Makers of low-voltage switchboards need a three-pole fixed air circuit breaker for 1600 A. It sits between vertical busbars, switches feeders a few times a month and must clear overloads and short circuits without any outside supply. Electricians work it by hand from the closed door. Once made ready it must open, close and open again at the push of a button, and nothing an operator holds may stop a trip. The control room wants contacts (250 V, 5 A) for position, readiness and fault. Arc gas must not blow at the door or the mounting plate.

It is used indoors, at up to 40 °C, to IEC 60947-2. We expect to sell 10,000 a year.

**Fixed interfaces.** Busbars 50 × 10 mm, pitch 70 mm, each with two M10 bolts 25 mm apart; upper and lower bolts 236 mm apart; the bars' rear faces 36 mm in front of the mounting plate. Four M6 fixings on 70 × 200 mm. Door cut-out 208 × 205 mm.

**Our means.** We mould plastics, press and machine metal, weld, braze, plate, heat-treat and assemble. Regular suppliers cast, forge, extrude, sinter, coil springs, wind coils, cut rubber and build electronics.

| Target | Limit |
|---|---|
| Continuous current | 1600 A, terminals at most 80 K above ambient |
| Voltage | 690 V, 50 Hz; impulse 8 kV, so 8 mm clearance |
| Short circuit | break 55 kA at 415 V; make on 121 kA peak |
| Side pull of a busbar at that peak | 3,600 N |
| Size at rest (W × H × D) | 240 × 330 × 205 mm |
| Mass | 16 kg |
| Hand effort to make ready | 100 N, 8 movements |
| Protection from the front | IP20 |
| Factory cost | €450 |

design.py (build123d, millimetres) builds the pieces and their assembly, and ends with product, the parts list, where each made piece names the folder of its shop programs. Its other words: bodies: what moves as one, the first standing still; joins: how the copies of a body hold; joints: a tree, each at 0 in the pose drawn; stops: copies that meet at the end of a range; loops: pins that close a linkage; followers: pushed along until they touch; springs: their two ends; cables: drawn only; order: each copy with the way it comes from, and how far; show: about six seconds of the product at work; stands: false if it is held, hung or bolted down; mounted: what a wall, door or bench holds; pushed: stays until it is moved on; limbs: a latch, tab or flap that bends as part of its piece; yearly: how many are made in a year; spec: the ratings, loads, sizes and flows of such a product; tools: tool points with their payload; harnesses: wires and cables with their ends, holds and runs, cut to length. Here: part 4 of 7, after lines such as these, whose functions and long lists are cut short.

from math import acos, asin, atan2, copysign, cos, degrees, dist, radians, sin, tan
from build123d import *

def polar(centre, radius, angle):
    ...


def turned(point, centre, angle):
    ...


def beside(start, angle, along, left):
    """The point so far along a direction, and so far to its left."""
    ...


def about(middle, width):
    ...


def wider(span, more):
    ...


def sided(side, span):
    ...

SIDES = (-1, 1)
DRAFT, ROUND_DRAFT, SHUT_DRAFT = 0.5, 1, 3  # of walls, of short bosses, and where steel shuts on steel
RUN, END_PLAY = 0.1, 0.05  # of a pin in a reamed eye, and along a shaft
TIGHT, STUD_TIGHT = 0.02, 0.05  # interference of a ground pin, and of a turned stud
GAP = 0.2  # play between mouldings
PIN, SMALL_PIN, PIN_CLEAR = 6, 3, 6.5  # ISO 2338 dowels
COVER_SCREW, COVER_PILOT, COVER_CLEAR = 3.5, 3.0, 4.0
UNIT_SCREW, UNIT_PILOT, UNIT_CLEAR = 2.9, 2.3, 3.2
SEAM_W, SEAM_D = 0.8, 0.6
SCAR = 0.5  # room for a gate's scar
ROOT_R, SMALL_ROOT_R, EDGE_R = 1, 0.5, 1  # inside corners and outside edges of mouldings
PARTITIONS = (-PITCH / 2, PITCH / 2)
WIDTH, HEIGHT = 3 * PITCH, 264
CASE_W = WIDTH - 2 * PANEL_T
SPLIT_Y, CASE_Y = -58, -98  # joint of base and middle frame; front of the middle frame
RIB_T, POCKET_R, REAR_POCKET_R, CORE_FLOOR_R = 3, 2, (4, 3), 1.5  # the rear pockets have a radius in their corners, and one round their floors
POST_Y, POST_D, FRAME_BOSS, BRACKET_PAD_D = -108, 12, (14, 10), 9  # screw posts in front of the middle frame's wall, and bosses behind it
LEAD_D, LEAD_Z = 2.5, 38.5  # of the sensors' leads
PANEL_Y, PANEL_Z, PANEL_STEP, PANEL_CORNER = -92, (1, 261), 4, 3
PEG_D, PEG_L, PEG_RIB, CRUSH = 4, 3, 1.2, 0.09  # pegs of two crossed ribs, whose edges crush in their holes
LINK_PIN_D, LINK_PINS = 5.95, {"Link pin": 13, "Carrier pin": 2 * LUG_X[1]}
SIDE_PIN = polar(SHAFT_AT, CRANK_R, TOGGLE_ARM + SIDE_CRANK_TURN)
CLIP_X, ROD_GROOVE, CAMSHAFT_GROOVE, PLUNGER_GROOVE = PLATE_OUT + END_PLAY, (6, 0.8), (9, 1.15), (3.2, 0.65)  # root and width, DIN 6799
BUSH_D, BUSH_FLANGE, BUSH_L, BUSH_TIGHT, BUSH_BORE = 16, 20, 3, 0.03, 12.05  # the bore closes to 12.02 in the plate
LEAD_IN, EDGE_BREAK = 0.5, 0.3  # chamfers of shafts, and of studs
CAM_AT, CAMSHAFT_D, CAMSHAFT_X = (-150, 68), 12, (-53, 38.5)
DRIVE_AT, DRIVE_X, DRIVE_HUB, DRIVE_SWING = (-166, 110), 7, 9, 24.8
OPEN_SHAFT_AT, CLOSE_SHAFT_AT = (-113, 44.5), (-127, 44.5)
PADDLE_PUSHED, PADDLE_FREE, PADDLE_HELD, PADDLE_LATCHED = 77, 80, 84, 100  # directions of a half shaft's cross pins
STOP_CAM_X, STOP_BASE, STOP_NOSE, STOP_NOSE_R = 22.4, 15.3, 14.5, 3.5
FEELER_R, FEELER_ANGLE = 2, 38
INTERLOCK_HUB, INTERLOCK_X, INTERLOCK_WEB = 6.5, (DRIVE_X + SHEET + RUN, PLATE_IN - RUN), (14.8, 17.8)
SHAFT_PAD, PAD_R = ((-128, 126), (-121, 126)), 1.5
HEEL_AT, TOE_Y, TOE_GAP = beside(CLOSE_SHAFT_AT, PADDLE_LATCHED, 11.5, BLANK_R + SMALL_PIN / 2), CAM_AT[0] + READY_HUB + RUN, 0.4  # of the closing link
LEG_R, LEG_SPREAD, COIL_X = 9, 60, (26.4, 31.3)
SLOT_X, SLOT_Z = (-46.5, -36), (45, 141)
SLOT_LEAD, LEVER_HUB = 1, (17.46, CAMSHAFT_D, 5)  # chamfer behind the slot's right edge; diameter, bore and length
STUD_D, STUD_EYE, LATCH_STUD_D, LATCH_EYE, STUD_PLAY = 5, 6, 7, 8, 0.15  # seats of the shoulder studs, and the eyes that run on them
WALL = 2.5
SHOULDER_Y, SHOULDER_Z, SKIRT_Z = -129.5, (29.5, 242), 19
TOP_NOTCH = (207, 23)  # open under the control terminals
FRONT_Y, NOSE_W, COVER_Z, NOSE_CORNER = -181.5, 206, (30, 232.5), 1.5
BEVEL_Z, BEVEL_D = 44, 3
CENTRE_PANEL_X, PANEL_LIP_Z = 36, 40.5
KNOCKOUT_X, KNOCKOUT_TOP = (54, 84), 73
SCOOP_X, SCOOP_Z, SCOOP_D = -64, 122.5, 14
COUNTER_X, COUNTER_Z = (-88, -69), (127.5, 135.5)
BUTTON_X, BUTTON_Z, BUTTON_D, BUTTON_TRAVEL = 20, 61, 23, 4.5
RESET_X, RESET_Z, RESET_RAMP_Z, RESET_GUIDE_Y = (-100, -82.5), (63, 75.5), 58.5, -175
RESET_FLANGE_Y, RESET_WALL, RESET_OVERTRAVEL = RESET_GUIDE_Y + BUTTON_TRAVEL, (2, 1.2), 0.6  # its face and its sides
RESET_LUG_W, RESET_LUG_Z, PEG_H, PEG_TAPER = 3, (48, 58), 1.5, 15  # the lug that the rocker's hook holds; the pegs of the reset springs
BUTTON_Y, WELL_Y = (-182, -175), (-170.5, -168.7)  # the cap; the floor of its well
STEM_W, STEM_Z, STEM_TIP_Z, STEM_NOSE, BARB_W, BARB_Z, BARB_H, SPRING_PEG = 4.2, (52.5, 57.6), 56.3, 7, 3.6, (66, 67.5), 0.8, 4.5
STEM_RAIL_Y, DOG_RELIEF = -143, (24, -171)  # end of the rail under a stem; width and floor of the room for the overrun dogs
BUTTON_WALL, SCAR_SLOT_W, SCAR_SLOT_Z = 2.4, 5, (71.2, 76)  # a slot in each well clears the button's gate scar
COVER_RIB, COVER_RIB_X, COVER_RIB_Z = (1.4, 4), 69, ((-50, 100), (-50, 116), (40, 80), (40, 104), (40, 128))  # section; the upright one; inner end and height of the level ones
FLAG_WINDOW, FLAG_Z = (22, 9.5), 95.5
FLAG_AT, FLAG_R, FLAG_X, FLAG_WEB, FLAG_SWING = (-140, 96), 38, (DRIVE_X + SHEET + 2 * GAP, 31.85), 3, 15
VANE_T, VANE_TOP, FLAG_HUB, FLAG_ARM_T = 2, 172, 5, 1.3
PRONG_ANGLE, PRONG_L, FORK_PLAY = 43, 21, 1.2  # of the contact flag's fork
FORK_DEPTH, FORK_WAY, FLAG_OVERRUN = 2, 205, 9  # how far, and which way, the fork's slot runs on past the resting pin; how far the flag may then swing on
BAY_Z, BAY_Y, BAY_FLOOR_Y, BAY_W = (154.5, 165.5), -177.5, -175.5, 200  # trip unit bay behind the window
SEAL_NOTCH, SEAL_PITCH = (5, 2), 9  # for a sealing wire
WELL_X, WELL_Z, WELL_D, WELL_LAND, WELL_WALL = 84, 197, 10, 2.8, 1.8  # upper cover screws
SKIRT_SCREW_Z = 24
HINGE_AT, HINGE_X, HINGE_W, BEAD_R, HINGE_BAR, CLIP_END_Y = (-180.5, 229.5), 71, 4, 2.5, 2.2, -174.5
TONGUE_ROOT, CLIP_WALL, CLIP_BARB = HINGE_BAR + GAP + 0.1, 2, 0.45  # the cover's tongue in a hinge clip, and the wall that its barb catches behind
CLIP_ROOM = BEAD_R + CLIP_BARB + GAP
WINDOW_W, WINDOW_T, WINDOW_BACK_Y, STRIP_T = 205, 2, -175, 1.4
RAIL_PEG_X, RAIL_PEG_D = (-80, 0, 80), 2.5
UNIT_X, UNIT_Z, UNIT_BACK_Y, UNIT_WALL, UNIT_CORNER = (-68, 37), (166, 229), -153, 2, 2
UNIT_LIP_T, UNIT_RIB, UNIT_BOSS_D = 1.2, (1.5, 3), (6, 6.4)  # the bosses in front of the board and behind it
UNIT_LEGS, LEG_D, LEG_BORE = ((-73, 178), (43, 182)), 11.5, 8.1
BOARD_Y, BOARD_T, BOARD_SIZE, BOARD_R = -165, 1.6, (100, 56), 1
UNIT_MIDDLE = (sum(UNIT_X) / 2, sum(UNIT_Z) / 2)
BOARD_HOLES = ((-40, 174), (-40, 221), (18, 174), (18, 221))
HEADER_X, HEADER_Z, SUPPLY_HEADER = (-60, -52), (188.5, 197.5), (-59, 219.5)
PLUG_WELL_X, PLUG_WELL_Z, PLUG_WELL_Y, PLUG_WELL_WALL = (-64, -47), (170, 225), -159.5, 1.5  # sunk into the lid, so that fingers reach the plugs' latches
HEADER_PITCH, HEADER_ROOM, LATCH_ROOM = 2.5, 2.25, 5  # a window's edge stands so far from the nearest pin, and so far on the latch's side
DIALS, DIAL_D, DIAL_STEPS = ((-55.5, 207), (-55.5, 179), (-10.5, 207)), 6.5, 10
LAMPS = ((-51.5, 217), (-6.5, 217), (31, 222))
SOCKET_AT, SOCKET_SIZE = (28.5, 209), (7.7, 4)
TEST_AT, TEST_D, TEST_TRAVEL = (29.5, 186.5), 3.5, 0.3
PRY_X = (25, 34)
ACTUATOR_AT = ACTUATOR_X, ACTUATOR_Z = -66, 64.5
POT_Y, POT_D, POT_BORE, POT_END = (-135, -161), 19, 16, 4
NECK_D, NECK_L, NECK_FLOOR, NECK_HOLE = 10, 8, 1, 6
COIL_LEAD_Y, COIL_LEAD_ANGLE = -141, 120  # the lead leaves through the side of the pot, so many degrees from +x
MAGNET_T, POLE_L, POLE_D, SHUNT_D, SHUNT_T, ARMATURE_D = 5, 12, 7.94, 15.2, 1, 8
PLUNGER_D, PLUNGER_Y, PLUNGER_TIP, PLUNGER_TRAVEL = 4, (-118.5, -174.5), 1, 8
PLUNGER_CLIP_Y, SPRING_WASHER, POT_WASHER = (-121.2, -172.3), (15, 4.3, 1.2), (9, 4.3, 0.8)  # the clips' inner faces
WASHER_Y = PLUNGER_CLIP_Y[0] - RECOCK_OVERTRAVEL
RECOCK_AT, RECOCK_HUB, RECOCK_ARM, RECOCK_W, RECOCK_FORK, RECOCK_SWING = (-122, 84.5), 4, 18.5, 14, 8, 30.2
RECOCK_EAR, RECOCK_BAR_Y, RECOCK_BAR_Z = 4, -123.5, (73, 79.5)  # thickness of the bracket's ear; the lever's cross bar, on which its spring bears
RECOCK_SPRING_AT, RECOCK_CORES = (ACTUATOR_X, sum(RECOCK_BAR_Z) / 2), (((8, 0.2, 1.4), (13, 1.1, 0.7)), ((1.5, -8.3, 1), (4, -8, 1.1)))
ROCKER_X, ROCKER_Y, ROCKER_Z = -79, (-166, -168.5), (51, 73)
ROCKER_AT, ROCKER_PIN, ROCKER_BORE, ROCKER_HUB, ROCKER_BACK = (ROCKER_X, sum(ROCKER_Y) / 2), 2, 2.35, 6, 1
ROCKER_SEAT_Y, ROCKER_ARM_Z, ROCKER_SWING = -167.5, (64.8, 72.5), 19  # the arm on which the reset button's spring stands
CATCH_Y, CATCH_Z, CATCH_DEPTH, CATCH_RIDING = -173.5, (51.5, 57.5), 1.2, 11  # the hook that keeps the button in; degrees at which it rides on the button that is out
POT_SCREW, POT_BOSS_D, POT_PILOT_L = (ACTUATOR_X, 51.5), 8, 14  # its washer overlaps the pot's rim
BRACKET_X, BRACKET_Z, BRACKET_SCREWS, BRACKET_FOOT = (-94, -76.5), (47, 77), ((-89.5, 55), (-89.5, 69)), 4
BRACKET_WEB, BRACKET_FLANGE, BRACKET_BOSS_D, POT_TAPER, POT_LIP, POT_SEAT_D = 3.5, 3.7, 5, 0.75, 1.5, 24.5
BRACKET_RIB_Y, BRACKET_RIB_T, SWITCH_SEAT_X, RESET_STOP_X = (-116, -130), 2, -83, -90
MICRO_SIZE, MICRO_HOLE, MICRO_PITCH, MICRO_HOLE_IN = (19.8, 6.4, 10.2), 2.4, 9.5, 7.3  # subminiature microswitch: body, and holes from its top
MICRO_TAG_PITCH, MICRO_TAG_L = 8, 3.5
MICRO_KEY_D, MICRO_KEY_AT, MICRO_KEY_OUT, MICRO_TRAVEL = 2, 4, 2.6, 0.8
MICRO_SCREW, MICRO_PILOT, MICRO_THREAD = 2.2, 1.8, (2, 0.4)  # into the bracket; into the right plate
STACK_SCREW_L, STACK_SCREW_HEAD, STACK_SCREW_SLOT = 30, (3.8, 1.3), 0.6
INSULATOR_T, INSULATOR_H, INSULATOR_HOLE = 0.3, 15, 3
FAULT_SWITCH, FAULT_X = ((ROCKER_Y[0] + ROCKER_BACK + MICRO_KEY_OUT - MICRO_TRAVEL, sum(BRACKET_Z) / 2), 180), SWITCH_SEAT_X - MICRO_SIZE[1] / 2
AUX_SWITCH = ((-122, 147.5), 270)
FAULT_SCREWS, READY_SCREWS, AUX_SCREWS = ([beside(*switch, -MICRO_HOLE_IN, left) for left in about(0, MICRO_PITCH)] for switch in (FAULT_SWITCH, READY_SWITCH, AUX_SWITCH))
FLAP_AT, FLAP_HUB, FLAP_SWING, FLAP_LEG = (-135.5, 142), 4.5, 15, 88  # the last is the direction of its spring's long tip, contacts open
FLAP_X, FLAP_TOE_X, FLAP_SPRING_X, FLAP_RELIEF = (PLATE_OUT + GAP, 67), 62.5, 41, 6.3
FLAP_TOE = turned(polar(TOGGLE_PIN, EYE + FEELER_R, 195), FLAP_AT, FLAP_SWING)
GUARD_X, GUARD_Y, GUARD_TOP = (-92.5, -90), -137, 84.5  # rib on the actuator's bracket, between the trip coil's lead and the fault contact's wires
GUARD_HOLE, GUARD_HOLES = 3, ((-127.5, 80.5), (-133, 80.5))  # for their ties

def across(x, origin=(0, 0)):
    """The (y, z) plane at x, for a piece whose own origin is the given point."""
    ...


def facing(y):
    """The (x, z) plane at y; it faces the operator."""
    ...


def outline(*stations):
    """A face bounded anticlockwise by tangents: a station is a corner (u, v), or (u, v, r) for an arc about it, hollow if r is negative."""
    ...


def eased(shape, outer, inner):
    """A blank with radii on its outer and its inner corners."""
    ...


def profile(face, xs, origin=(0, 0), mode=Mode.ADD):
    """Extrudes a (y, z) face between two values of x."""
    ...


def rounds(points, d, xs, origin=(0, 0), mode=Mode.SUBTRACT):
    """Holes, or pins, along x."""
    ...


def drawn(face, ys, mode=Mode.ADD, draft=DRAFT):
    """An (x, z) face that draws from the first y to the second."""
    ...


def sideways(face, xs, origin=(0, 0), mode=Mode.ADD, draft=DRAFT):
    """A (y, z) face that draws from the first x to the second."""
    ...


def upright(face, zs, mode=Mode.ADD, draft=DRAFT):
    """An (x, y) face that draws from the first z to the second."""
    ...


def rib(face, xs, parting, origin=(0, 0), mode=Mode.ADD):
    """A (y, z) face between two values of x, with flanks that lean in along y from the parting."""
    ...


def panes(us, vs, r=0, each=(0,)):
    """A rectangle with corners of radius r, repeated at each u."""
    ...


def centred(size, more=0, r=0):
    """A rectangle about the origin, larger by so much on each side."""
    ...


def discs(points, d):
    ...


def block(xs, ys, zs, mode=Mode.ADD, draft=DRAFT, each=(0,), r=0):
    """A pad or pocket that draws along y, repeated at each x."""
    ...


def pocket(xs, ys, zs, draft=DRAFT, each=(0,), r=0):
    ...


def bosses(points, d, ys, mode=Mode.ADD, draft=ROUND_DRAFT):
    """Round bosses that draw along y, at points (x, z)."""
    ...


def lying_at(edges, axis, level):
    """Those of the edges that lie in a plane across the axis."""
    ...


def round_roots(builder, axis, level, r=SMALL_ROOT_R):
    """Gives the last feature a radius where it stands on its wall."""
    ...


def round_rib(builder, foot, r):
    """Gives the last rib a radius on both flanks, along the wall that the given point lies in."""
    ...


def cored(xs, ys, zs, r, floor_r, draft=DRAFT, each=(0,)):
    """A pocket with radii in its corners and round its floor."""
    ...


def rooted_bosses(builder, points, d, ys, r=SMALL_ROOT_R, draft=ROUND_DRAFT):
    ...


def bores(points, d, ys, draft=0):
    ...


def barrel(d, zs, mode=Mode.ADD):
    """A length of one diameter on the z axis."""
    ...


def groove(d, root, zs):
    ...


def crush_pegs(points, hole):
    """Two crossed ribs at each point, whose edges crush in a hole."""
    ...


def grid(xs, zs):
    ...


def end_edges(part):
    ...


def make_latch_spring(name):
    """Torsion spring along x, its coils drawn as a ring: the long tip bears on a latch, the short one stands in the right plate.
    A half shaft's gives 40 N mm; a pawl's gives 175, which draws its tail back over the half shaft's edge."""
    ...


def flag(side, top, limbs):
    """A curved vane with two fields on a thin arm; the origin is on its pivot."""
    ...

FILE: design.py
def make_spring_flag():
    """The second stop cam lifts its foot at full charge."""
    foot = polar(CAM_AT, STOP_BASE + 2, 87)
    with BuildPart() as spring_flag:
        add(flag(-1, VANE_TOP, [outline((*FLAG_AT, 4), (*foot, 2))]))
        sideways(discs([foot], 4), (FLAG_WEB - FLAG_X[1], -STOP_CAM_X - 1), FLAG_AT, draft=ROUND_DRAFT)
    return spring_flag.part


def make_contact_flag():
    """The pole shaft's pin runs in its fork: it lifts the long prong as the contacts close, and presses the short one down only when they are fully open.
    The fork's slot and a hollow in the arm, for the interlock's hub, let it swing on while the carriers' dampers give."""
    foot = turned(polar(CAM_AT, BUSH_FLANGE / 2 + 2, 100), FLAG_AT, -FLAG_SWING)
    (y, z), radius = SIDE_PIN, LINK_PIN_D / 2 + RUN
    crotch = (y - 0.3, z)
    fork = outline((*FLAG_AT, 4), (y + 3, z - radius - 1.5, 1.5), (*crotch, -radius), (*beside(crotch, PRONG_ANGLE, PRONG_L, radius + 1.5), 1.5), (*beside(FLAG_AT, PRONG_ANGLE, 8, 6), 4))
    web = (FLAG_X[1] - FLAG_WEB, FLAG_X[1])
    with BuildPart() as contact_flag:
        add(flag(1, VANE_TOP - FLAG_SWING, [outline((*FLAG_AT, 4), (*foot, 2)), fork]))
        profile(outline((*crotch, radius), (*polar(crotch, FORK_DEPTH, FORK_WAY), radius)), web, FLAG_AT, Mode.SUBTRACT)
        rounds([turned(DRIVE_AT, FLAG_AT, FLAG_OVERRUN)], 2 * INTERLOCK_HUB - GAP, web, FLAG_AT)
    return contact_flag.part


# ---- Trip actuator, each piece along z from its rear end
POT_L = POT_Y[0] - POT_Y[1]
BOBBIN_L = POT_L - POT_END - SHUNT_T - MAGNET_T
SHUNT_Z = (POLE_L - MAGNET_T - SHUNT_T, POLE_L - MAGNET_T)
ARMATURE_Y = (POT_Y[0] + NECK_L - NECK_FLOOR - PLUNGER_TRAVEL, POT_Y[1] + POLE_L)
ARMATURE_L = ARMATURE_Y[0] - ARMATURE_Y[1]
KNURL_D, KNURL_Z = PLUNGER_D + RUN + STUD_TIGHT, about(PLUNGER_Y[0] - sum(ARMATURE_Y) / 2, ARMATURE_L - 5)
PLUNGER_CLIP_Z = (PLUNGER_Y[0] - PLUNGER_CLIP_Y[0] - PLUNGER_GROOVE[1], PLUNGER_Y[0] - PLUNGER_CLIP_Y[1])


def make_actuator_pot():
    """Leads the flux back from the armature, which slides in its end and stops on the floor of its neck."""
    with BuildPart() as pot:
        upright(discs([(0, 0)], POT_D + 2 * TIGHT), (POT_L, 0), draft=POT_TAPER)
        chamfer(end_edges(pot), EDGE_BREAK)
        barrel(NECK_D, (-NECK_L, 0))
        chamfer(pot.edges().group_by(Axis.Z)[0], EDGE_BREAK)
        for d, floor in ((POT_BORE, POT_END), (ARMATURE_D, NECK_FLOOR - NECK_L), (NECK_HOLE, -NECK_L)):
            barrel(d, (floor, POT_L), Mode.SUBTRACT)
        with BuildSketch(Plane((0, 0, POT_Y[0] - COIL_LEAD_Y), z_dir=polar((0, 0), 1, COIL_LEAD_ANGLE))):
            Circle(LEAD_D / 2)
        extrude(amount=POT_D, mode=Mode.SUBTRACT)
    return pot.part


def make_actuator_pole():
    """The coil shifts the magnet's flux from its face to its flange: the hold falls from 37 N to 16 N, under the spring's 25 N."""
    with BuildPart() as pole:
        barrel(POLE_D, (0, POLE_L))
        chamfer(pole.edges().group_by(Axis.Z)[-1], EDGE_BREAK)
        barrel(SHUNT_D, SHUNT_Z)
        barrel(PLUNGER_D + RUN, (0, POLE_L), Mode.SUBTRACT)
    return pole.part


def make_armature():
    """The magnet holds its ground face on the pole."""
    with BuildPart() as armature:
        barrel(ARMATURE_D - RUN, (0, ARMATURE_L))
        chamfer(armature.edges().group_by(Axis.Z)[0], EDGE_BREAK)
        barrel(PLUNGER_D + RUN, (0, ARMATURE_L), Mode.SUBTRACT)
    return armature.part


def make_bobbin():
    with BuildPart() as bobbin:
        barrel(POT_BORE - GAP, (0, BOBBIN_L))
        groove(POT_BORE, ARMATURE_D + 2.2, (1, BOBBIN_L - 1))
        barrel(ARMATURE_D + GAP, (0, BOBBIN_L), Mode.SUBTRACT)
        split(bisect_by=across(POT_BORE / 2 - SCAR), keep=Keep.BOTTOM)
    return bobbin.part


def make_trip_coil():
    return tube(POT_BORE - 3 * GAP, ARMATURE_D + 2.2, BOBBIN_L - 2)


def make_plunger():
    """Strikes the opening half shaft's pin, with 330 N mm where the latch lets go: twice what that needs in a short circuit.
    It is non-magnetic, so that no flux passes round the pole's face."""
    with BuildPart() as plunger:
        barrel(PLUNGER_D, (0, PLUNGER_Y[0] - PLUNGER_Y[1]))
        for end, size in ((0, PLUNGER_TIP), (-1, EDGE_BREAK)):
            chamfer(plunger.edges().group_by(Axis.Z)[end], size)
        barrel(KNURL_D, KNURL_Z)
        for z in PLUNGER_CLIP_Z:
            groove(PLUNGER_D, PLUNGER_GROOVE[0], (z, z + PLUNGER_GROOVE[1]))
    return plunger.part


def recock_blank():
    """Bell crank by which the opening pole shaft loads the plunger's spring again; a light spring then lays the armature on its pole. The origin is on its pivot."""
    (y, z), (low, high), ear = RECOCK_AT, RECOCK_BAR_Z, RECOCK_EAR + 2 * GAP
    nose, tip = (WASHER_Y + FEELER_R, ACTUATOR_Z, FEELER_R), (y + RECOCK_ARM, z + RECOCK_HUB - FEELER_R, FEELER_R)
    shape = outline((y, z, RECOCK_HUB), (RECOCK_BAR_Y, high), (RECOCK_BAR_Y, low), (y + 2.5, low), nose, (y + 11.5, high - 2, -4), tip)
    with BuildPart() as lever:
        for x in about(0, RECOCK_W):
            sideways(eased(shape, SMALL_ROOT_R, SMALL_ROOT_R), (0, x), RECOCK_AT)
            for core, web in zip(RECOCK_CORES, (RIB_T, RECOCK_FORK + GAP)):
                sideways(outline(*core), (x, copysign(web / 2, x)), mode=Mode.SUBTRACT)
        pocket(about(0, ear), (-RECOCK_HUB, RECOCK_HUB + 0.7), (high - z, 2 * RECOCK_HUB), r=SMALL_ROOT_R)
        pocket(about(0, RECOCK_FORK), (-RECOCK_HUB, RECOCK_ARM), (BRACKET_Z[0] - z, low - z + GAP), r=ROOT_R)
        bosses([(0, RECOCK_SPRING_AT[1] - z)], SPRING_PEG, (RECOCK_BAR_Y - y + RUN, RECOCK_BAR_Y - y - PEG_H), draft=PEG_TAPER)
        bores([(0, RECOCK_SPRING_AT[1] - z)], SPRING_PEG / 2, (RECOCK_BAR_Y - y - PEG_H, RECOCK_HUB), ROUND_DRAFT)
    return lever.part


def make_recock_lever():
    with BuildPart() as lever:
        add(recock_blank())
        rounds([(0, 0)], SMALL_PIN + RUN, about(0, RECOCK_W))
    return lever.part


def lead_exit(radius):
    """A point on the way of the coil's lead through pot and seat."""
    (x, z), (dx, dz) = polar(ACTUATOR_AT, radius, COIL_LEAD_ANGLE), polar((0, 0), 1, COIL_LEAD_ANGLE)
    return (x, COIL_LEAD_Y, z), [dx, 0, dz]


def bracket_flank():
    """The (x, y) line of the bracket's right flank, which leans away from the back of the pot's seat."""
    seat, tip = POT_Y[0] + POT_LIP, ROCKER_Y[1] - 3
    return [(BRACKET_X[1] - abs(y - seat) * tan(radians(lean)), y) for y, lean in ((CASE_Y, 2), (seat, 0), (tip, DRAFT))]


def bracket_blank():
    """A channel that holds the actuator in line with the opening half shaft, the recock lever behind it, the reset rocker in front of it, and the fault switch."""
    (left, right), (foot, seat, tip) = BRACKET_X, bracket_flank()
    web, between = right - BRACKET_WEB, (BRACKET_Z[0] + BRACKET_FLANGE, BRACKET_Z[1] - BRACKET_FLANGE)
    with BuildPart() as room:
        sideways(panes((CASE_Y - BRACKET_FOOT, FRONT_Y), between, ROOT_R), (left, web))
        fillet(room.edges().group_by(Axis.X)[-1], SMALL_ROOT_R)
    with BuildPart() as bracket:
        block((left, right + 1), (CASE_Y, tip[1]), BRACKET_Z)
        upright(outline((left - 2, CASE_Y), *grid((RESET_STOP_X, ROCKER_X - 3), [ROCKER_Y[1] + RESET_OVERTRAVEL]), (ROCKER_X - 2.8, tip[1]), tip, seat, foot), BRACKET_Z, Mode.INTERSECT, 0)
        add(room.part, mode=Mode.SUBTRACT)
        sideways(panes((POT_Y[1], FRONT_Y), between, ROOT_R), (left, right + 1), mode=Mode.SUBTRACT)
        for y in BRACKET_RIB_Y:
            sideways(panes(about(y, BRACKET_RIB_T), between), (web, SWITCH_SEAT_X))
        block(GUARD_X, (CASE_Y, GUARD_Y), (BRACKET_Z[1] - 2, GUARD_TOP), r=ROOT_R - GAP)
        sideways(discs(FAULT_SCREWS, BRACKET_BOSS_D), (web, SWITCH_SEAT_X), draft=ROUND_DRAFT)
        for point, d in ((ACTUATOR_AT, POT_SEAT_D), (POT_SCREW, POT_BOSS_D), (RECOCK_SPRING_AT, RECOCK_BAR_Z[1] - RECOCK_BAR_Z[0])):
            bosses([point], d, (seat[1], POT_Y[1]), draft=POT_TAPER)
        ear = outline(*grid((POT_Y[1] + 1, seat[1]), RECOCK_SPRING_AT[1:]), (seat[1], RECOCK_BAR_Z[1] + 1), (*RECOCK_AT, RECOCK_HUB - 0.5), (seat[1], RECOCK_AT[1] + RECOCK_HUB + 1))
        rib(ear, about(ACTUATOR_X, RECOCK_EAR), seat[1])
        bosses([RECOCK_SPRING_AT], SPRING_PEG, (seat[1], seat[1] + PEG_H), draft=PEG_TAPER)
        for ys in ((POT_Y[1], POT_Y[1] + POT_PILOT_L), (seat[1], POT_Y[1] + POT_PILOT_L + WALL)):
            bores([POT_SCREW], COVER_PILOT, ys, DRAFT)
        bores([ACTUATOR_AT], POT_D, POT_Y[::-1], POT_TAPER)
        bores([ACTUATOR_AT], POT_BORE, (seat[1], POT_Y[0]))
        bores(BRACKET_SCREWS, COVER_CLEAR, (CASE_Y, CASE_Y - BRACKET_FOOT - GAP))
    return bracket.part


def make_actuator_bracket():
    with BuildPart() as bracket:
        add(bracket_blank())
        rounds(FAULT_SCREWS, MICRO_PILOT, (FAULT_X, ACTUATOR_X - PLUNGER_D))
        upright(discs([ROCKER_AT], ROCKER_PIN - TIGHT), BRACKET_Z, Mode.SUBTRACT, 0)
        rounds([RECOCK_AT], SMALL_PIN, about(ACTUATOR_X, RECOCK_EAR))
        rounds(GUARD_HOLES, GUARD_HOLE, GUARD_X)
        start, way = lead_exit(POT_BORE / 2)
        with BuildSketch(Plane(start, z_dir=way)):
            Circle((LEAD_D + 1) / 2)
        extrude(amount=POT_BORE / 2, mode=Mode.SUBTRACT)
    return bracket.part


def make_reset_rocker():
    """The fired plunger swings it: its hook lets the reset button out, and its arm frees the fault switch until the button is pushed in again.
    It meets the button only through a spring of 4 N, so that a button which is held can't stop a trip. The origin is on its pivot."""
    nose, half = (ROCKER_Y[0] - ROCKER_Y[1]) / 2, ROCKER_HUB / 2
    fork, pad, tooth = (x - ROCKER_X for x in (ACTUATOR_X, sum(RESET_X) / 2, RESET_X[1] - GAP - CATCH_DEPTH))
    seat, catch = (y - ROCKER_AT[1] for y in (ROCKER_SEAT_Y, CATCH_Y))
    with BuildPart() as rocker:
        hook = outline((-half, 0), (-half - 2 * GAP, catch), (tooth, catch), (tooth + RUN, catch - 0.5), (-half, catch - 3.5), (-1, catch - 3.5), (1, 0))
        upright(hook, CATCH_Z, draft=0)
        block((pad, fork), (0, 2 * catch), CATCH_Z, Mode.INTERSECT)
        barrel(ROCKER_HUB, ROCKER_Z)
        upright(outline((0, 0, 2.2), (fork - 4, -0.4, -1), (fork, 0, nose), (fork - 4, nose + ROCKER_BACK - 0.4, 1)), about(ACTUATOR_Z, 8.6), draft=0)
        upright(panes((pad - 3.2, 0), (seat, nose + ROCKER_BACK), SMALL_ROOT_R), ROCKER_ARM_Z, draft=0)
        bosses([(pad, sum(RESET_Z) / 2)], SPRING_PEG, (seat, seat - PEG_H), draft=PEG_TAPER)
        pocket((fork - 4, fork + 3), about(0, 2 * ROCKER_HUB), about(ACTUATOR_Z, PLUNGER_D + 2 * GAP), draft=0)
        for z in ROCKER_Z:
            upright(discs([(0, 0)], ROCKER_BORE), (z, sum(ROCKER_Z) / 2), Mode.SUBTRACT)
    return rocker.part


# ---- Signalling contacts
def make_microswitch():
    """One changeover contact; the origin is the middle of its top."""
    with BuildPart() as switch:
        Box(*MICRO_SIZE, align=(Align.CENTER, Align.CENTER, Align.MAX))
        with Locations((0, 0, -MICRO_SIZE[2])), GridLocations(MICRO_TAG_PITCH, 0, 3, 1):
            Box(0.5, 2.8, 2 * MICRO_TAG_L)
        bores(grid(about(0, MICRO_PITCH), [-MICRO_HOLE_IN]), MICRO_HOLE, about(0, MICRO_SIZE[1]))
        with Locations((MICRO_KEY_AT, 0)):
            barrel(MICRO_KEY_D + RUN, (0, -3), Mode.SUBTRACT)
    return switch.part


def make_microswitch_key():
    """Drawn pressed."""
    with BuildPart() as key:
        with Locations((MICRO_KEY_AT, 0)):
            barrel(MICRO_KEY_D, (-2.8, MICRO_KEY_OUT - MICRO_TRAVEL))
        fillet(key.edges().group_by(Axis.Z)[-1], 0.6)
    return key.part


def make_switch_insulator():
    """Film that parts a switch's tags from the steel plate, or from the next switch; it shares the switch's origin."""
    ys = (MICRO_SIZE[1] / 2, MICRO_SIZE[1] / 2 + INSULATOR_T)
    with BuildPart() as insulator:
        block(about(0, MICRO_SIZE[0]), ys, (-INSULATOR_H, 0), draft=0, r=1)
        bores(grid(about(0, MICRO_PITCH), [-MICRO_HOLE_IN]), INSULATOR_HOLE, ys)
    return insulator.part


def make_switch_screw():
    """Slotted M2 screw, longer than stock ones, that goes through four switches."""
    with BuildPart() as part:
        barrel(MICRO_THREAD[0], (0, -STACK_SCREW_L))
        barrel(STACK_SCREW_HEAD[0], (0, STACK_SCREW_HEAD[1]))
        with Locations((0, 0, STACK_SCREW_HEAD[1])):
            Box(STACK_SCREW_HEAD[0], STACK_SCREW_SLOT, 2 * STACK_SCREW_SLOT, mode=Mode.SUBTRACT)
    return part.part


def flap_blank():
    """Drawn with the contacts closed, when its spring presses the blade on all four keys as far as they go. A crank pushes its toe aside
    only in the last 10 degrees of the opening stroke, so that a breaker which a welded contact holds still signals closed."""
    (middle, top), _ = AUX_SWITCH
    level = top - MICRO_KEY_OUT + MICRO_TRAVEL + GAP - PAD_R
    hub, blade = discs([FLAP_AT], 2 * FLAP_HUB), outline((FLAP_AT[0], level, PAD_R), (middle - MICRO_KEY_AT + 2.5, level, PAD_R))
    lug = outline(*[(*beside(FLAP_AT, FLAP_LEG + FLAP_SWING, along, PAD_R + 0.45), PAD_R) for along in (0, LEG_R + 1)])
    with BuildPart() as flap:
        sideways(blade, (FLAP_TOE_X, FLAP_X[0]), FLAP_AT)
        sideways(lug, (FLAP_TOE_X, FLAP_SPRING_X), FLAP_AT)
        sideways(discs([(0, 0)], 2 * FLAP_RELIEF), (FLAP_X[0], FLAP_SPRING_X), mode=Mode.SUBTRACT)
        sideways(outline((*FLAP_AT, FLAP_HUB - 1), (*FLAP_TOE, FEELER_R)), (FLAP_TOE_X, FLAP_X[1]), FLAP_AT)
        for x in FLAP_X:
            sideways(hub, (FLAP_TOE_X, x), FLAP_AT)
            sideways(discs([(0, 0)], STUD_EYE - GAP), (x, FLAP_TOE_X), mode=Mode.SUBTRACT)
    return flap.part


def make_switch_flap():
    with BuildPart() as flap:
        add(flap_blank())
        rounds([(0, 0)], STUD_EYE + RUN, FLAP_X)
    return flap.part


def make_flap_spring():
    """A latch pawl's spring of the other hand, outside the right plate; it gives each key 4.5 N."""
    return mirror(make_latch_spring("Latch pawl spring"), Plane.YZ)


# ---- Front cover
def cover_room():
    """The hollow of the front cover."""
    inside, bay_back, step = FRONT_Y + WALL, BAY_FLOOR_Y + WALL, BAY_Z[0] - GAP - WALL
    bevel = outline((FRONT_Y, COVER_Z[0]), (inside + BEVEL_D, COVER_Z[0]), (inside, BEVEL_Z))
    bay = outline((FRONT_Y, step - WALL), (inside, step - WALL), (inside + ROOT_R, step - ROOT_R, -ROOT_R), (BAY_Y + WALL, step + 1), (BAY_Y + WALL, BAY_Z[1] - WALL - 1),
                  (bay_back, BAY_Z[1] - 1), (bay_back, COVER_Z[1]), (FRONT_Y, COVER_Z[1]))
    with BuildPart(mode=Mode.PRIVATE) as room:
        for width, ys, (low, high) in ((WIDTH, (CASE_Y, SHOULDER_Y + WALL), SHOULDER_Z), (NOSE_W, (SHOULDER_Y + 2 * WALL, inside), COVER_Z)):
            rim = WALL - (ys[0] - ys[1]) * tan(radians(ROUND_DRAFT - DRAFT))
            block(about(0, width - 2 * rim), ys, (low + rim, high - rim), draft=ROUND_DRAFT, r=POCKET_R + GAP)
            profile(bevel, about(0, WIDTH), mode=Mode.SUBTRACT)
            floor = room.edges().filter_by_position(Axis.Y, ys[1] - 1, ys[1] + BEVEL_D)
            fillet(floor - lying_at(floor, Axis.Z, BEVEL_Z), ROOT_R)
        profile(bay, about(0, WIDTH), mode=Mode.SUBTRACT)
        fillet(lying_at(room.edges(), Axis.Y, bay_back).filter_by_position(Axis.Z, BAY_Z[1], COVER_Z[1]), ROOT_R)
        for side in SIDES:
            pocket(sided(side, (BAY_W / 2 - WELL_WALL, WIDTH / 2)), (FRONT_Y, bay_back), (BAY_Z[0] - WELL_WALL, BAY_Z[1]))
    return room.part


def scoop(wall, mode):
    """The finger hollow beside the lever's tip, or the wall round it."""
    zs = (SCOOP_Z - wall, SLOT_Z[1] + wall)
    with BuildPart(mode=Mode.PRIVATE) as hollow:
        block((SCOOP_X - 3 * WALL, SLOT_X[0] if wall else SLOT_X[1]), (FRONT_Y, FRONT_Y + 2 * SCOOP_D), zs, draft=SHUT_DRAFT)
        with BuildSketch(Plane.XY.offset(zs[0])), Locations((SLOT_X[0], FRONT_Y)):
            Ellipse(SLOT_X[0] - SCOOP_X + wall, SCOOP_D + wall)
        extrude(amount=zs[1] - zs[0], mode=Mode.INTERSECT)
    add(hollow.part, mode=mode)

def make_front_cover():
    inside = FRONT_Y + WALL
    buttons, wells = grid(about(0, 2 * BUTTON_X), [BUTTON_Z]), grid(about(0, 2 * WELL_X), [WELL_Z])
    with BuildPart() as cover:
        block(about(0, WIDTH), (CASE_Y, SHOULDER_Y), SHOULDER_Z)
        fillet(cover.edges().filter_by(Axis.Z).group_by(Axis.Y)[0], EDGE_R)
        with BuildSketch(facing(SHOULDER_Y)):
            with Locations((0, sum(COVER_Z) / 2)):
                RectangleRounded(NOSE_W, COVER_Z[1] - COVER_Z[0], NOSE_CORNER)
        extrude(amount=SHOULDER_Y - FRONT_Y, taper=DRAFT)
        round_roots(cover, Axis.Y, SHOULDER_Y)
        profile(outline((FRONT_Y, COVER_Z[0]), (FRONT_Y + BEVEL_D, COVER_Z[0]), (FRONT_Y, BEVEL_Z)), about(0, WIDTH), mode=Mode.SUBTRACT)
        rim = cover.edges().filter_by_position(Axis.Y, FRONT_Y - 1, FRONT_Y + BEVEL_D)
        fillet(rim - lying_at(rim, Axis.Z, BEVEL_Z), EDGE_R)
        add(cover_room(), mode=Mode.SUBTRACT)
        # Skirt, gussets and the lips that meet the side panels
        block(about(0, CASE_W), (CASE_Y, CASE_Y - WALL), (SKIRT_Z, SHOULDER_Z[0] + 1), draft=0)
        fillet(lying_at(cover.edges(), Axis.Y, CASE_Y - WALL).sort_by(Axis.Z)[-1], WALL / 2)
        gusset = outline((SHOULDER_Y + 1, SHOULDER_Z[0] + 1), (SHOULDER_Y + 1, SHOULDER_Z[0]), (CASE_Y - WALL, SKIRT_Z), (CASE_Y, SKIRT_Z), (CASE_Y, SHOULDER_Z[0] + 1))
        for side in SIDES:
            rib(gusset, sided(side, (WIDTH / 2 - WALL, WIDTH / 2)), CASE_Y)
            block(sided(side, (CASE_W / 2, WIDTH / 2)), (CASE_Y, PANEL_Y - GAP), (SKIRT_Z, SHOULDER_Z[1]))
        bores(grid(PARTITIONS, [SKIRT_SCREW_Z]), COVER_CLEAR, (CASE_Y, CASE_Y - WALL))
        pocket(about(0, TOP_NOTCH[0]), (PANEL_Y, CASE_Y - TOP_NOTCH[1]), about(SHOULDER_Z[1], 4 * WALL), SHUT_DRAFT)
        # Trip unit bay
        cored(about(0, WIDTH + 2 * WALL), (FRONT_Y, BAY_Y), (BAY_Z[0] - GAP, SHOULDER_Z[1]), POCKET_R, WALL / 2)
        pocket(about(0, BAY_W), (BAY_Y, BAY_FLOOR_Y), (BAY_Z[1], UNIT_Z[1] + 2 * GAP))
        for side in SIDES:
            pocket(sided(side, (BAY_W / 2 - GAP, WIDTH / 2)), (FRONT_Y, WINDOW_BACK_Y), (BAY_Z[0] - GAP, COVER_Z[1] + 1))
        rooted_bosses(cover, wells, WELL_D + 2 * WELL_WALL, (BAY_FLOOR_Y + WALL, POST_Y), ROOT_R)
        for side in SIDES:  # ribs tie the wells to the side walls
            block(sided(side, (WELL_X, NOSE_W / 2 - 1)), (BAY_FLOOR_Y + WALL, SHOULDER_Y - WALL), about(WELL_Z, WELL_WALL))
            round_rib(cover, (side * NOSE_W / 2, (BAY_FLOOR_Y + SHOULDER_Y) / 2, WELL_Z), WELL_WALL / 2)
        bores(wells, WELL_D, (BAY_FLOOR_Y, BAY_FLOOR_Y + WELL_LAND))
        bores(wells, WELL_D, (BAY_FLOOR_Y + WELL_LAND, POST_Y - WALL), ROUND_DRAFT)
        bores(wells, COVER_CLEAR, (POST_Y - WALL, POST_Y))
        hinges = about(0, 2 * HINGE_X)  # a tongue in a notch for each hinge clip
        block(about(0, HINGE_W + 2 * CLIP_WALL), (BAY_FLOOR_Y + WALL, CLIP_END_Y + CLIP_WALL), (HINGE_AT[1] - CLIP_ROOM - CLIP_WALL, COVER_Z[1] - 1), each=hinges)
        pocket(about(0, HINGE_W + GAP), (BAY_Y, CLIP_END_Y), (HINGE_AT[1] - CLIP_ROOM, COVER_Z[1]), draft=0, each=hinges)
        pocket(about(0, HINGE_W + GAP), (CLIP_END_Y, CLIP_END_Y + CLIP_WALL), (HINGE_AT[1] - CLIP_ROOM, HINGE_AT[1] - TONGUE_ROOT / 2), draft=0, each=hinges)
        block(about(0, HINGE_W + 2 * GAP), (CLIP_END_Y, HINGE_AT[0] + HINGE_BAR / 2 + GAP / 2), about(HINGE_AT[1], TONGUE_ROOT), each=hinges)
        pocket((UNIT_X[0] - 2 * GAP, UNIT_X[1] + 2 * GAP), (BAY_Y, BAY_FLOOR_Y + WALL + ROOT_R), (BAY_Z[1], UNIT_Z[1] + 2 * GAP))
        block(about(0, SEAL_PITCH + SEAL_NOTCH[0] + 2 * WELL_WALL), (inside, BAY_Y + WELL_WALL), (BAY_Z[0] - SEAL_NOTCH[1] - WELL_WALL, BAY_Z[0] - 1))
        pocket(about(0, SEAL_NOTCH[0]), (FRONT_Y, BAY_Y), (BAY_Z[0] - SEAL_NOTCH[1], BAY_Z[0]), each=about(0, SEAL_PITCH))
        # Lever slot and finger hollow
        scoop(2, Mode.ADD)
        round_roots(cover, Axis.Y, inside, ROOT_R)
        scoop(0, Mode.SUBTRACT)
        pocket(SLOT_X, (FRONT_Y, inside), SLOT_Z, draft=0)
        lead_in = outline(*grid(SLOT_X, [inside - SLOT_LEAD]), (SLOT_X[1] + SLOT_LEAD, inside), (SLOT_X[0], inside))
        upright(lead_in, SLOT_Z, Mode.SUBTRACT, 0)
        # Button wells, flag windows, counter window, reset guide
        rooted_bosses(cover, buttons, BUTTON_D + 2 * WELL_WALL, (inside, WELL_Y[1]))
        rail = outline((inside, BEVEL_Z), (inside + BEVEL_D - 1, COVER_Z[0] + WALL - 1), (STEM_RAIL_Y, COVER_Z[0] + WALL - 1), (STEM_RAIL_Y, STEM_Z[0] - 0.5), (inside, STEM_Z[0] - GAP / 2))
        for side in SIDES:  # a rail under each stem keeps its button from cocking
            rib(rail, about(side * BUTTON_X, WELL_WALL), inside)
            round_rib(cover, (side * BUTTON_X, (inside + STEM_RAIL_Y) / 2, COVER_Z[0]), WELL_WALL / 2)
        bores(buttons, BUTTON_D + 2 * GAP, (FRONT_Y, WELL_Y[0]), ROUND_DRAFT)
        pocket(about(0, DOG_RELIEF[0]), (WELL_Y[1], DOG_RELIEF[1]), about(BUTTON_Z, 2 * BUTTON_D), SHUT_DRAFT)
        bosses(buttons, SPRING_PEG, (WELL_Y[0], WELL_Y[0] - 2))
        pocket(about(0, SCAR_SLOT_W), (WELL_Y[1], inside + ROOT_R), SCAR_SLOT_Z, SHUT_DRAFT, about(0, 2 * BUTTON_X))
        for width, (low, high), under in ((STEM_W, STEM_Z, GAP), (BARB_W, BARB_Z, BARB_H)):
            pocket(about(0, width + GAP), WELL_Y, (low - under, high + GAP), draft=0, each=about(0, 2 * BUTTON_X))
        for side in SIDES:  # a bevel at each window's inner end hides the vane's edge
            near, far = sided(side, about(BUTTON_X, FLAG_WINDOW[0]))
            upright(outline((near, FRONT_Y), (far, FRONT_Y), (far, inside), (side * FLAG_X[0], inside)), about(FLAG_Z, FLAG_WINDOW[1]), Mode.SUBTRACT, 0)
        pocket(COUNTER_X, (FRONT_Y, inside), COUNTER_Z, draft=0)
        block((RESET_X[0] - 1.5, RESET_X[1] + 2), (inside, RESET_GUIDE_Y), (RESET_RAMP_Z, RESET_Z[1] + 2))
        pocket(RESET_X, (FRONT_Y, RESET_GUIDE_Y), RESET_Z)
        profile(outline((FRONT_Y, RESET_RAMP_Z), (inside, RESET_Z[0] + GAP), (FRONT_Y, RESET_Z[0] + GAP)), (RESET_X[0] + 0.1, RESET_X[1] - 0.1), mode=Mode.SUBTRACT)
        # Ribs behind the two blank panels
        with BuildSketch(mode=Mode.PRIVATE) as ribs:
            for x, z in COVER_RIB_Z:
                add(panes((x, copysign(NOSE_W / 2 - 2 * WALL, x)), about(z, COVER_RIB[0])))
            add(panes(about(COVER_RIB_X, COVER_RIB[0]), (COVER_RIB_Z[2][1], BAY_Z[0] - 3 * WALL)))
        drawn(ribs.sketch, (inside, inside + COVER_RIB[1]))
        round_roots(cover, Axis.Y, inside)
        # Seams of the panels and of the knock-out
        with BuildSketch(facing(FRONT_Y)):
            add(panes(about(CENTRE_PANEL_X, SEAM_W), (PANEL_LIP_Z, BAY_Z[0])))
            add(panes(about(-CENTRE_PANEL_X, SEAM_W), (PANEL_LIP_Z, SLOT_Z[0])))
            add(panes(about(0, SEAM_W), (PANEL_LIP_Z, KNOCKOUT_TOP), each=KNOCKOUT_X))
            with Locations((sum(KNOCKOUT_X) / 2, KNOCKOUT_TOP)):
                Rectangle(KNOCKOUT_X[1] - KNOCKOUT_X[0] + SEAM_W, SEAM_W)
        extrude(amount=-SEAM_D, mode=Mode.SUBTRACT)
        lip = outline((FRONT_Y, BEVEL_Z), (FRONT_Y, PANEL_LIP_Z), (FRONT_Y + 1.5, PANEL_LIP_Z))
        for side in SIDES:
            profile(lip, sided(side, (CENTRE_PANEL_X, WIDTH / 2)), mode=Mode.SUBTRACT)
    return cover.part


def make_window():
    """Smoked flap over the trip unit; the origin is on its hinge."""
    (axis_y, axis_z), (low, rail) = HINGE_AT, BAY_Z
    front, xs = axis_y - BEAD_R, about(0, WINDOW_W)
    with BuildPart() as window:
        pane = outline((front + STRIP_T, low), (front + STRIP_T + WINDOW_T, low), (front + STRIP_T + WINDOW_T, rail + 1), (front + WINDOW_T, rail + 2.5),
                       (front + WINDOW_T, axis_z - BEAD_R - 0.5), (axis_y, axis_z - BEAD_R), (front, axis_z), (front, rail), (front + STRIP_T, rail))
        for shape in (pane, discs([HINGE_AT], 2 * BEAD_R)):
            rib(shape, xs, axis_y, HINGE_AT)
        # The bead is hollow from behind, except at the hinges
        hollow = outline((0, 0, BEAD_R - WINDOW_T), (WINDOW_T - BEAD_R, -2 * BEAD_R), (BEAD_R, -2 * BEAD_R), (BEAD_R, BEAD_R - WINDOW_T + GAP))
        for span in (about(0, 2 * (HINGE_X - HINGE_W)), *[sided(side, (HINGE_X + HINGE_W, WINDOW_W / 2)) for side in SIDES]):
            profile(hollow, span, mode=Mode.SUBTRACT)
        cheek = outline((front + STRIP_T, low), (front + STRIP_T + WINDOW_T, low), (WINDOW_BACK_Y, low + GAP), (WINDOW_BACK_Y, axis_z), (axis_y, axis_z + BEAD_R - 0.1), (front + STRIP_T, axis_z))
        for side in SIDES:
            rib(cheek, sided(side, (WINDOW_W / 2 - WINDOW_T, WINDOW_W / 2)), axis_y, HINGE_AT)
            fillet(lying_at(window.edges(Select.LAST), Axis.Y, WINDOW_T - BEAD_R).filter_by(Axis.Z), WINDOW_T / 2)
            gap = about(side * HINGE_X, HINGE_W + 3 * GAP)
            profile(centred((2 * BEAD_R, 2 * BEAD_R), 1), gap, mode=Mode.SUBTRACT)
            rounds([(0, 0)], HINGE_BAR, gap, mode=Mode.ADD)
        for x in RAIL_PEG_X:  # a hole and two slots for the rail's pegs
            pocket(about(x, RAIL_PEG_D + (1 if x else GAP)), about(0, 2 * BEAD_R), about(sum(BAY_Z) / 2 - axis_z, RAIL_PEG_D + GAP), draft=0, r=RAIL_PEG_D / 2)
    return window.part


def make_hinge_clip():
    """Goes round a bar of the window and onto a tongue of the cover, through which its lower leg snaps; the origin is on the hinge."""
    end, inner = CLIP_END_Y - HINGE_AT[0], (HINGE_BAR + GAP) / 2
    with BuildPart() as clip:
        for radius, mouth, mode in ((BEAD_R, BEAD_R, Mode.ADD), (inner, TONGUE_ROOT / 2, Mode.SUBTRACT)):
            profile(outline((0, 0, radius), (end, -mouth), (end, mouth)), about(0, HINGE_W), mode=mode)
        catch, top = end + CLIP_WALL + RUN, -TONGUE_ROOT / 2
        barb = outline((end, -BEAD_R), (catch + 2, -BEAD_R), (catch + 2, top - GAP), (catch + 0.4, top + CLIP_BARB), (catch, top + CLIP_BARB), (catch, top), (end, top))
        profile(barb, about(0, HINGE_W))
    return clip.part


def make_window_rail():
    """Opaque rail along the flap's lower edge, by which it is lifted."""
    with BuildPart() as rail:
        block(about(0, WINDOW_W), (0, -STRIP_T), (0, BAY_Z[1] - BAY_Z[0] - GAP))
        bosses(grid(RAIL_PEG_X, [(BAY_Z[1] - BAY_Z[0]) / 2]), RAIL_PEG_D, (0, WINDOW_T - GAP), draft=SHUT_DRAFT)
    return rail.part


def bay_blank(xs, well):
    """Grey plate over an empty module bay; its peg plugs the cover screw's well."""
    with BuildPart() as blank:
        block((xs[0] - well, xs[1] - well), (0, BAY_Y - BAY_FLOOR_Y), (BAY_Z[1] + GAP - WELL_Z, UNIT_Z[1] + GAP - WELL_Z))
        pocket(about(well * (HINGE_X / WELL_X - 1), HINGE_W + 1), (0, BAY_Y - BAY_FLOOR_Y), about(HINGE_AT[1] - WELL_Z, 2 * CLIP_ROOM))
        drawn(crush_pegs([(0, 0)], WELL_D), (0, PEG_L), draft=0)
        chamfer(blank.edges().group_by(Axis.Y)[-1], EDGE_BREAK)
    return blank.part


def make_left_blank():
    return bay_blank((-BAY_W / 2 + GAP, UNIT_X[0] - 0.8), -WELL_X)


def make_right_blank():
    return bay_blank((UNIT_X[1] + 0.8, BAY_W / 2 - GAP), WELL_X)


def make_counter_blank():
    """Plug in the window for an operations counter."""
    width, height = COUNTER_X[1] - COUNTER_X[0], COUNTER_Z[1] - COUNTER_Z[0]
    with BuildPart() as blank:
        block(about(0, width + 3), (0, 1.2), about(0, height + 3))
        block(about(0, width - GAP), (0, -1.5), about(0, height - GAP))
    return blank.part


def push_button(mark, tip_y):
    """A cap with a stem that reaches into the mechanism and a barb that keeps it in the cover; the origin is the middle of its face."""
    face, rim, inside = BUTTON_Y[0], BUTTON_Y[1] - BUTTON_Y[0], BUTTON_WALL
    catch, (under, over), (low, high) = WELL_Y[1] - face, [z - BUTTON_Z for z in BARB_Z], [z - BUTTON_Z for z in STEM_Z]
    reach = tip_y - face
    taper = (reach - inside) * tan(radians(DRAFT))
    with BuildPart() as button:
        bosses([(0, 0)], BUTTON_D - GAP, (rim, 0))
        fillet(button.edges().group_by(Axis.Y)[0], 0.8)
        drawn(mark, (0, SEAM_D), Mode.SUBTRACT, 0)
        # Hollow, spring peg, stem and barb
        bores([(0, 0)], BUTTON_D - 2 * BUTTON_WALL, (rim, inside), ROUND_DRAFT)
        fillet(button.edges(Select.LAST).sort_by(Axis.Y)[0], SMALL_ROOT_R)
        bosses([(0, 0)], SPRING_PEG, (inside, inside + 2))
        rib(outline((inside, low), (reach - 1.5, low + taper), (reach, STEM_TIP_Z - BUTTON_Z), (reach - STEM_NOSE, high - taper), (inside, high)), about(0, STEM_W), inside)
        block(about(0, STEM_W), (inside, rim), (low - 2, low + 1))
        barb = outline((inside, under - 0.15), (catch + 2.5, under), (catch + 2.5, over - 0.5), (catch + 0.4, over + BARB_H), (catch, over + BARB_H), (catch, over),
                       (rim, over), (rim, over + BARB_H), (inside, over + BARB_H + 0.1))
        rib(barb, about(0, BARB_W), inside)
    return button.part


def make_open_button():
    with BuildSketch() as ring:
        Circle(6)
        Circle(5, mode=Mode.SUBTRACT)
    lean = radians(PADDLE_LATCHED - 90)
    return push_button(ring.sketch, OPEN_SHAFT_AT[0] - (STEM_TIP_Z - OPEN_SHAFT_AT[1]) * tan(lean) - SMALL_PIN / 2 / cos(lean))


def make_close_button():
    with BuildSketch() as bar:
        Rectangle(1.2, 13)
    return push_button(bar.sketch, TOE_Y - TOE_GAP)


RESET_FACE_Y = FRONT_Y + 2


def make_reset_button():
    """Stands out of the cover after a fault trip; the origin is the middle of its face."""
    width, height, (floor, wall) = RESET_X[1] - RESET_X[0] - 2 * GAP, RESET_Z[1] - RESET_Z[0] - 2 * GAP, RESET_WALL
    back, flange, catch = (y - RESET_FACE_Y for y in (ROCKER_Y[1], RESET_FLANGE_Y, CATCH_Y))
    lug, (low, high) = (width / 2 - RESET_LUG_W, width / 2), [z - sum(RESET_Z) / 2 for z in RESET_LUG_Z]
    with BuildPart() as button:
        block(about(0, width), (back, 0), about(0, height))
        # Flange, lug, and the hollow for the spring and the rocker's arm
        block(about(0, width), (back, flange), about(0, height + 3))
        drawn(outline((lug[0], low), (lug[1], low), (lug[1], 0), (-lug[0], 0)), (back, flange))
        block(lug, (back, catch), (low, high))
        pocket(about(0, width - 2 * wall), (back, floor), about(0, height - 2 * wall), r=ROOT_R)
        round_roots(button, Axis.Y, floor)
        pocket((0, width), (back, flange + GAP), about(0, height - 2 * wall))
        bosses([(0, 0)], SPRING_PEG, (floor, floor + PEG_H), draft=PEG_TAPER)
    return button.part


# ---- Trip unit
def make_trip_unit_case():
    """Grey shell with the setting face."""
    rim, inside = UNIT_BACK_Y - UNIT_WALL, BAY_Y + UNIT_WALL
    with BuildPart() as room:
        block((UNIT_X[0] + UNIT_WALL, UNIT_X[1] - UNIT_WALL), (rim, inside), (UNIT_Z[0] + UNIT_WALL, UNIT_Z[1] - UNIT_WALL), r=ROOT_R)
        fillet(room.edges().group_by(Axis.Y)[0], SMALL_ROOT_R)
    with BuildPart() as case:
        block(UNIT_X, (rim, BAY_Y), UNIT_Z, r=UNIT_CORNER)
        fillet(case.edges().group_by(Axis.Y)[0], SMALL_ROOT_R)
        add(room.part, mode=Mode.SUBTRACT)
        rooted_bosses(case, BOARD_HOLES, UNIT_BOSS_D[0], (inside, BOARD_Y - BOARD_T))
        bores(BOARD_HOLES, UNIT_PILOT, (BOARD_Y - BOARD_T, inside))
        bores(DIALS, DIAL_D + 2 * GAP, (BAY_Y, inside))
        bores(LAMPS, 3 + GAP, (BAY_Y, inside))
        bores([TEST_AT], TEST_D + 2 * GAP, (BAY_Y, inside))
        pocket(about(SOCKET_AT[0], SOCKET_SIZE[0] + 2 * GAP), (BAY_Y, inside), about(SOCKET_AT[1], SOCKET_SIZE[1] + 2 * GAP), draft=0)
        pocket(PRY_X, (BAY_Y, BAY_Y + 1), about(UNIT_Z[0], 2.4), draft=0)
        with BuildSketch(facing(BAY_Y)):  # the dials' ticks
            with Locations(*DIALS), PolarLocations(DIAL_D / 2 + 1.8, DIAL_STEPS, 90):
                Rectangle(1.6, 0.5)
        extrude(amount=-0.3, mode=Mode.SUBTRACT)
    return case.part


def make_trip_unit_back():
    """Lid of the trip unit, with a well for the plugs, on two hollow legs that are screwed to the middle frame"""
    rim, size = UNIT_BACK_Y - UNIT_WALL, [high - low for low, high in (UNIT_X, UNIT_Z)]
    (_, left_z), (right, right_z) = UNIT_LEGS
    floor, beside_pins = (PLUG_WELL_Y, PLUG_WELL_Y - PLUG_WELL_WALL), HEADER_PITCH / 2 + HEADER_ROOM
    with BuildPart() as back:
        with BuildSketch(mode=Mode.PRIVATE) as plate:
            add(panes(UNIT_X, UNIT_Z, UNIT_CORNER))
            for x, z in UNIT_LEGS:
                add(outline((x, z, LEG_D / 2 + ROOT_R), (UNIT_MIDDLE[0], z, LEG_D / 2 + ROOT_R)))
        drawn(eased(plate.sketch, ROOT_R, ROOT_R), (rim, UNIT_BACK_Y))
        rooted_bosses(back, UNIT_LEGS, LEG_D, (UNIT_BACK_Y, POST_Y), ROOT_R - GAP, DRAFT)
        block((PLUG_WELL_X[1] + UNIT_WALL, right - LEG_D), (UNIT_BACK_Y, UNIT_BACK_Y + UNIT_RIB[1]), about((left_z + right_z) / 2, UNIT_RIB[0]), r=SMALL_ROOT_R)
        round_roots(back, Axis.Y, UNIT_BACK_Y)
        lip = centred(size, -UNIT_WALL - GAP, UNIT_CORNER) - centred(size, -UNIT_WALL - GAP - UNIT_LIP_T, UNIT_CORNER - UNIT_LIP_T)
        drawn(Pos(UNIT_MIDDLE) * lip, (rim, rim - UNIT_WALL), draft=0)
        fillet(back.faces().filter_by(Axis.Y).filter_by_position(Axis.Y, *about(rim, RUN)).sort_by(SortBy.AREA)[-1].edges(), SMALL_ROOT_R)
        bores(UNIT_LEGS, LEG_BORE, (rim, POST_Y - WALL), DRAFT)
        bores(UNIT_LEGS, COVER_CLEAR, (POST_Y - WALL, POST_Y))
        rooted_bosses(back, BOARD_HOLES, UNIT_BOSS_D[1], (rim, BOARD_Y))
        bores(BOARD_HOLES, UNIT_CLEAR + GAP, (BOARD_Y, UNIT_BACK_Y), DRAFT)
        block(wider(PLUG_WELL_X, PLUG_WELL_WALL), (rim, floor[1]), wider(PLUG_WELL_Z, PLUG_WELL_WALL), r=UNIT_CORNER)
        fillet(lying_at(back.edges(), Axis.Y, floor[1]), SMALL_ROOT_R)
        cored(PLUG_WELL_X, (UNIT_BACK_Y, PLUG_WELL_Y), PLUG_WELL_Z, ROOT_R, EDGE_BREAK)
        pocket(wider(HEADER_X, beside_pins), floor, wider(HEADER_Z, HEADER_PITCH / 2 + LATCH_ROOM), SHUT_DRAFT, r=ROOT_R)
        x, z = SUPPLY_HEADER
        pocket(about(x, 2 * (HEADER_PITCH + HEADER_ROOM)), floor, (z - HEADER_ROOM, z + LATCH_ROOM), SHUT_DRAFT, r=ROOT_R)
    return back.part


def make_trip_board():
    """Self-powered trip electronics."""
    with BuildPart() as board:
        with BuildSketch():
            RectangleRounded(*BOARD_SIZE, BOARD_R)
            with Locations(*[(x - UNIT_MIDDLE[0], z - UNIT_MIDDLE[1]) for x, z in BOARD_HOLES]):
                Circle(UNIT_CLEAR / 2, mode=Mode.SUBTRACT)
        extrude(amount=BOARD_T)
    return board.part


FACE_H = BOARD_Y - BOARD_T - BAY_Y  # from the board to the setting face
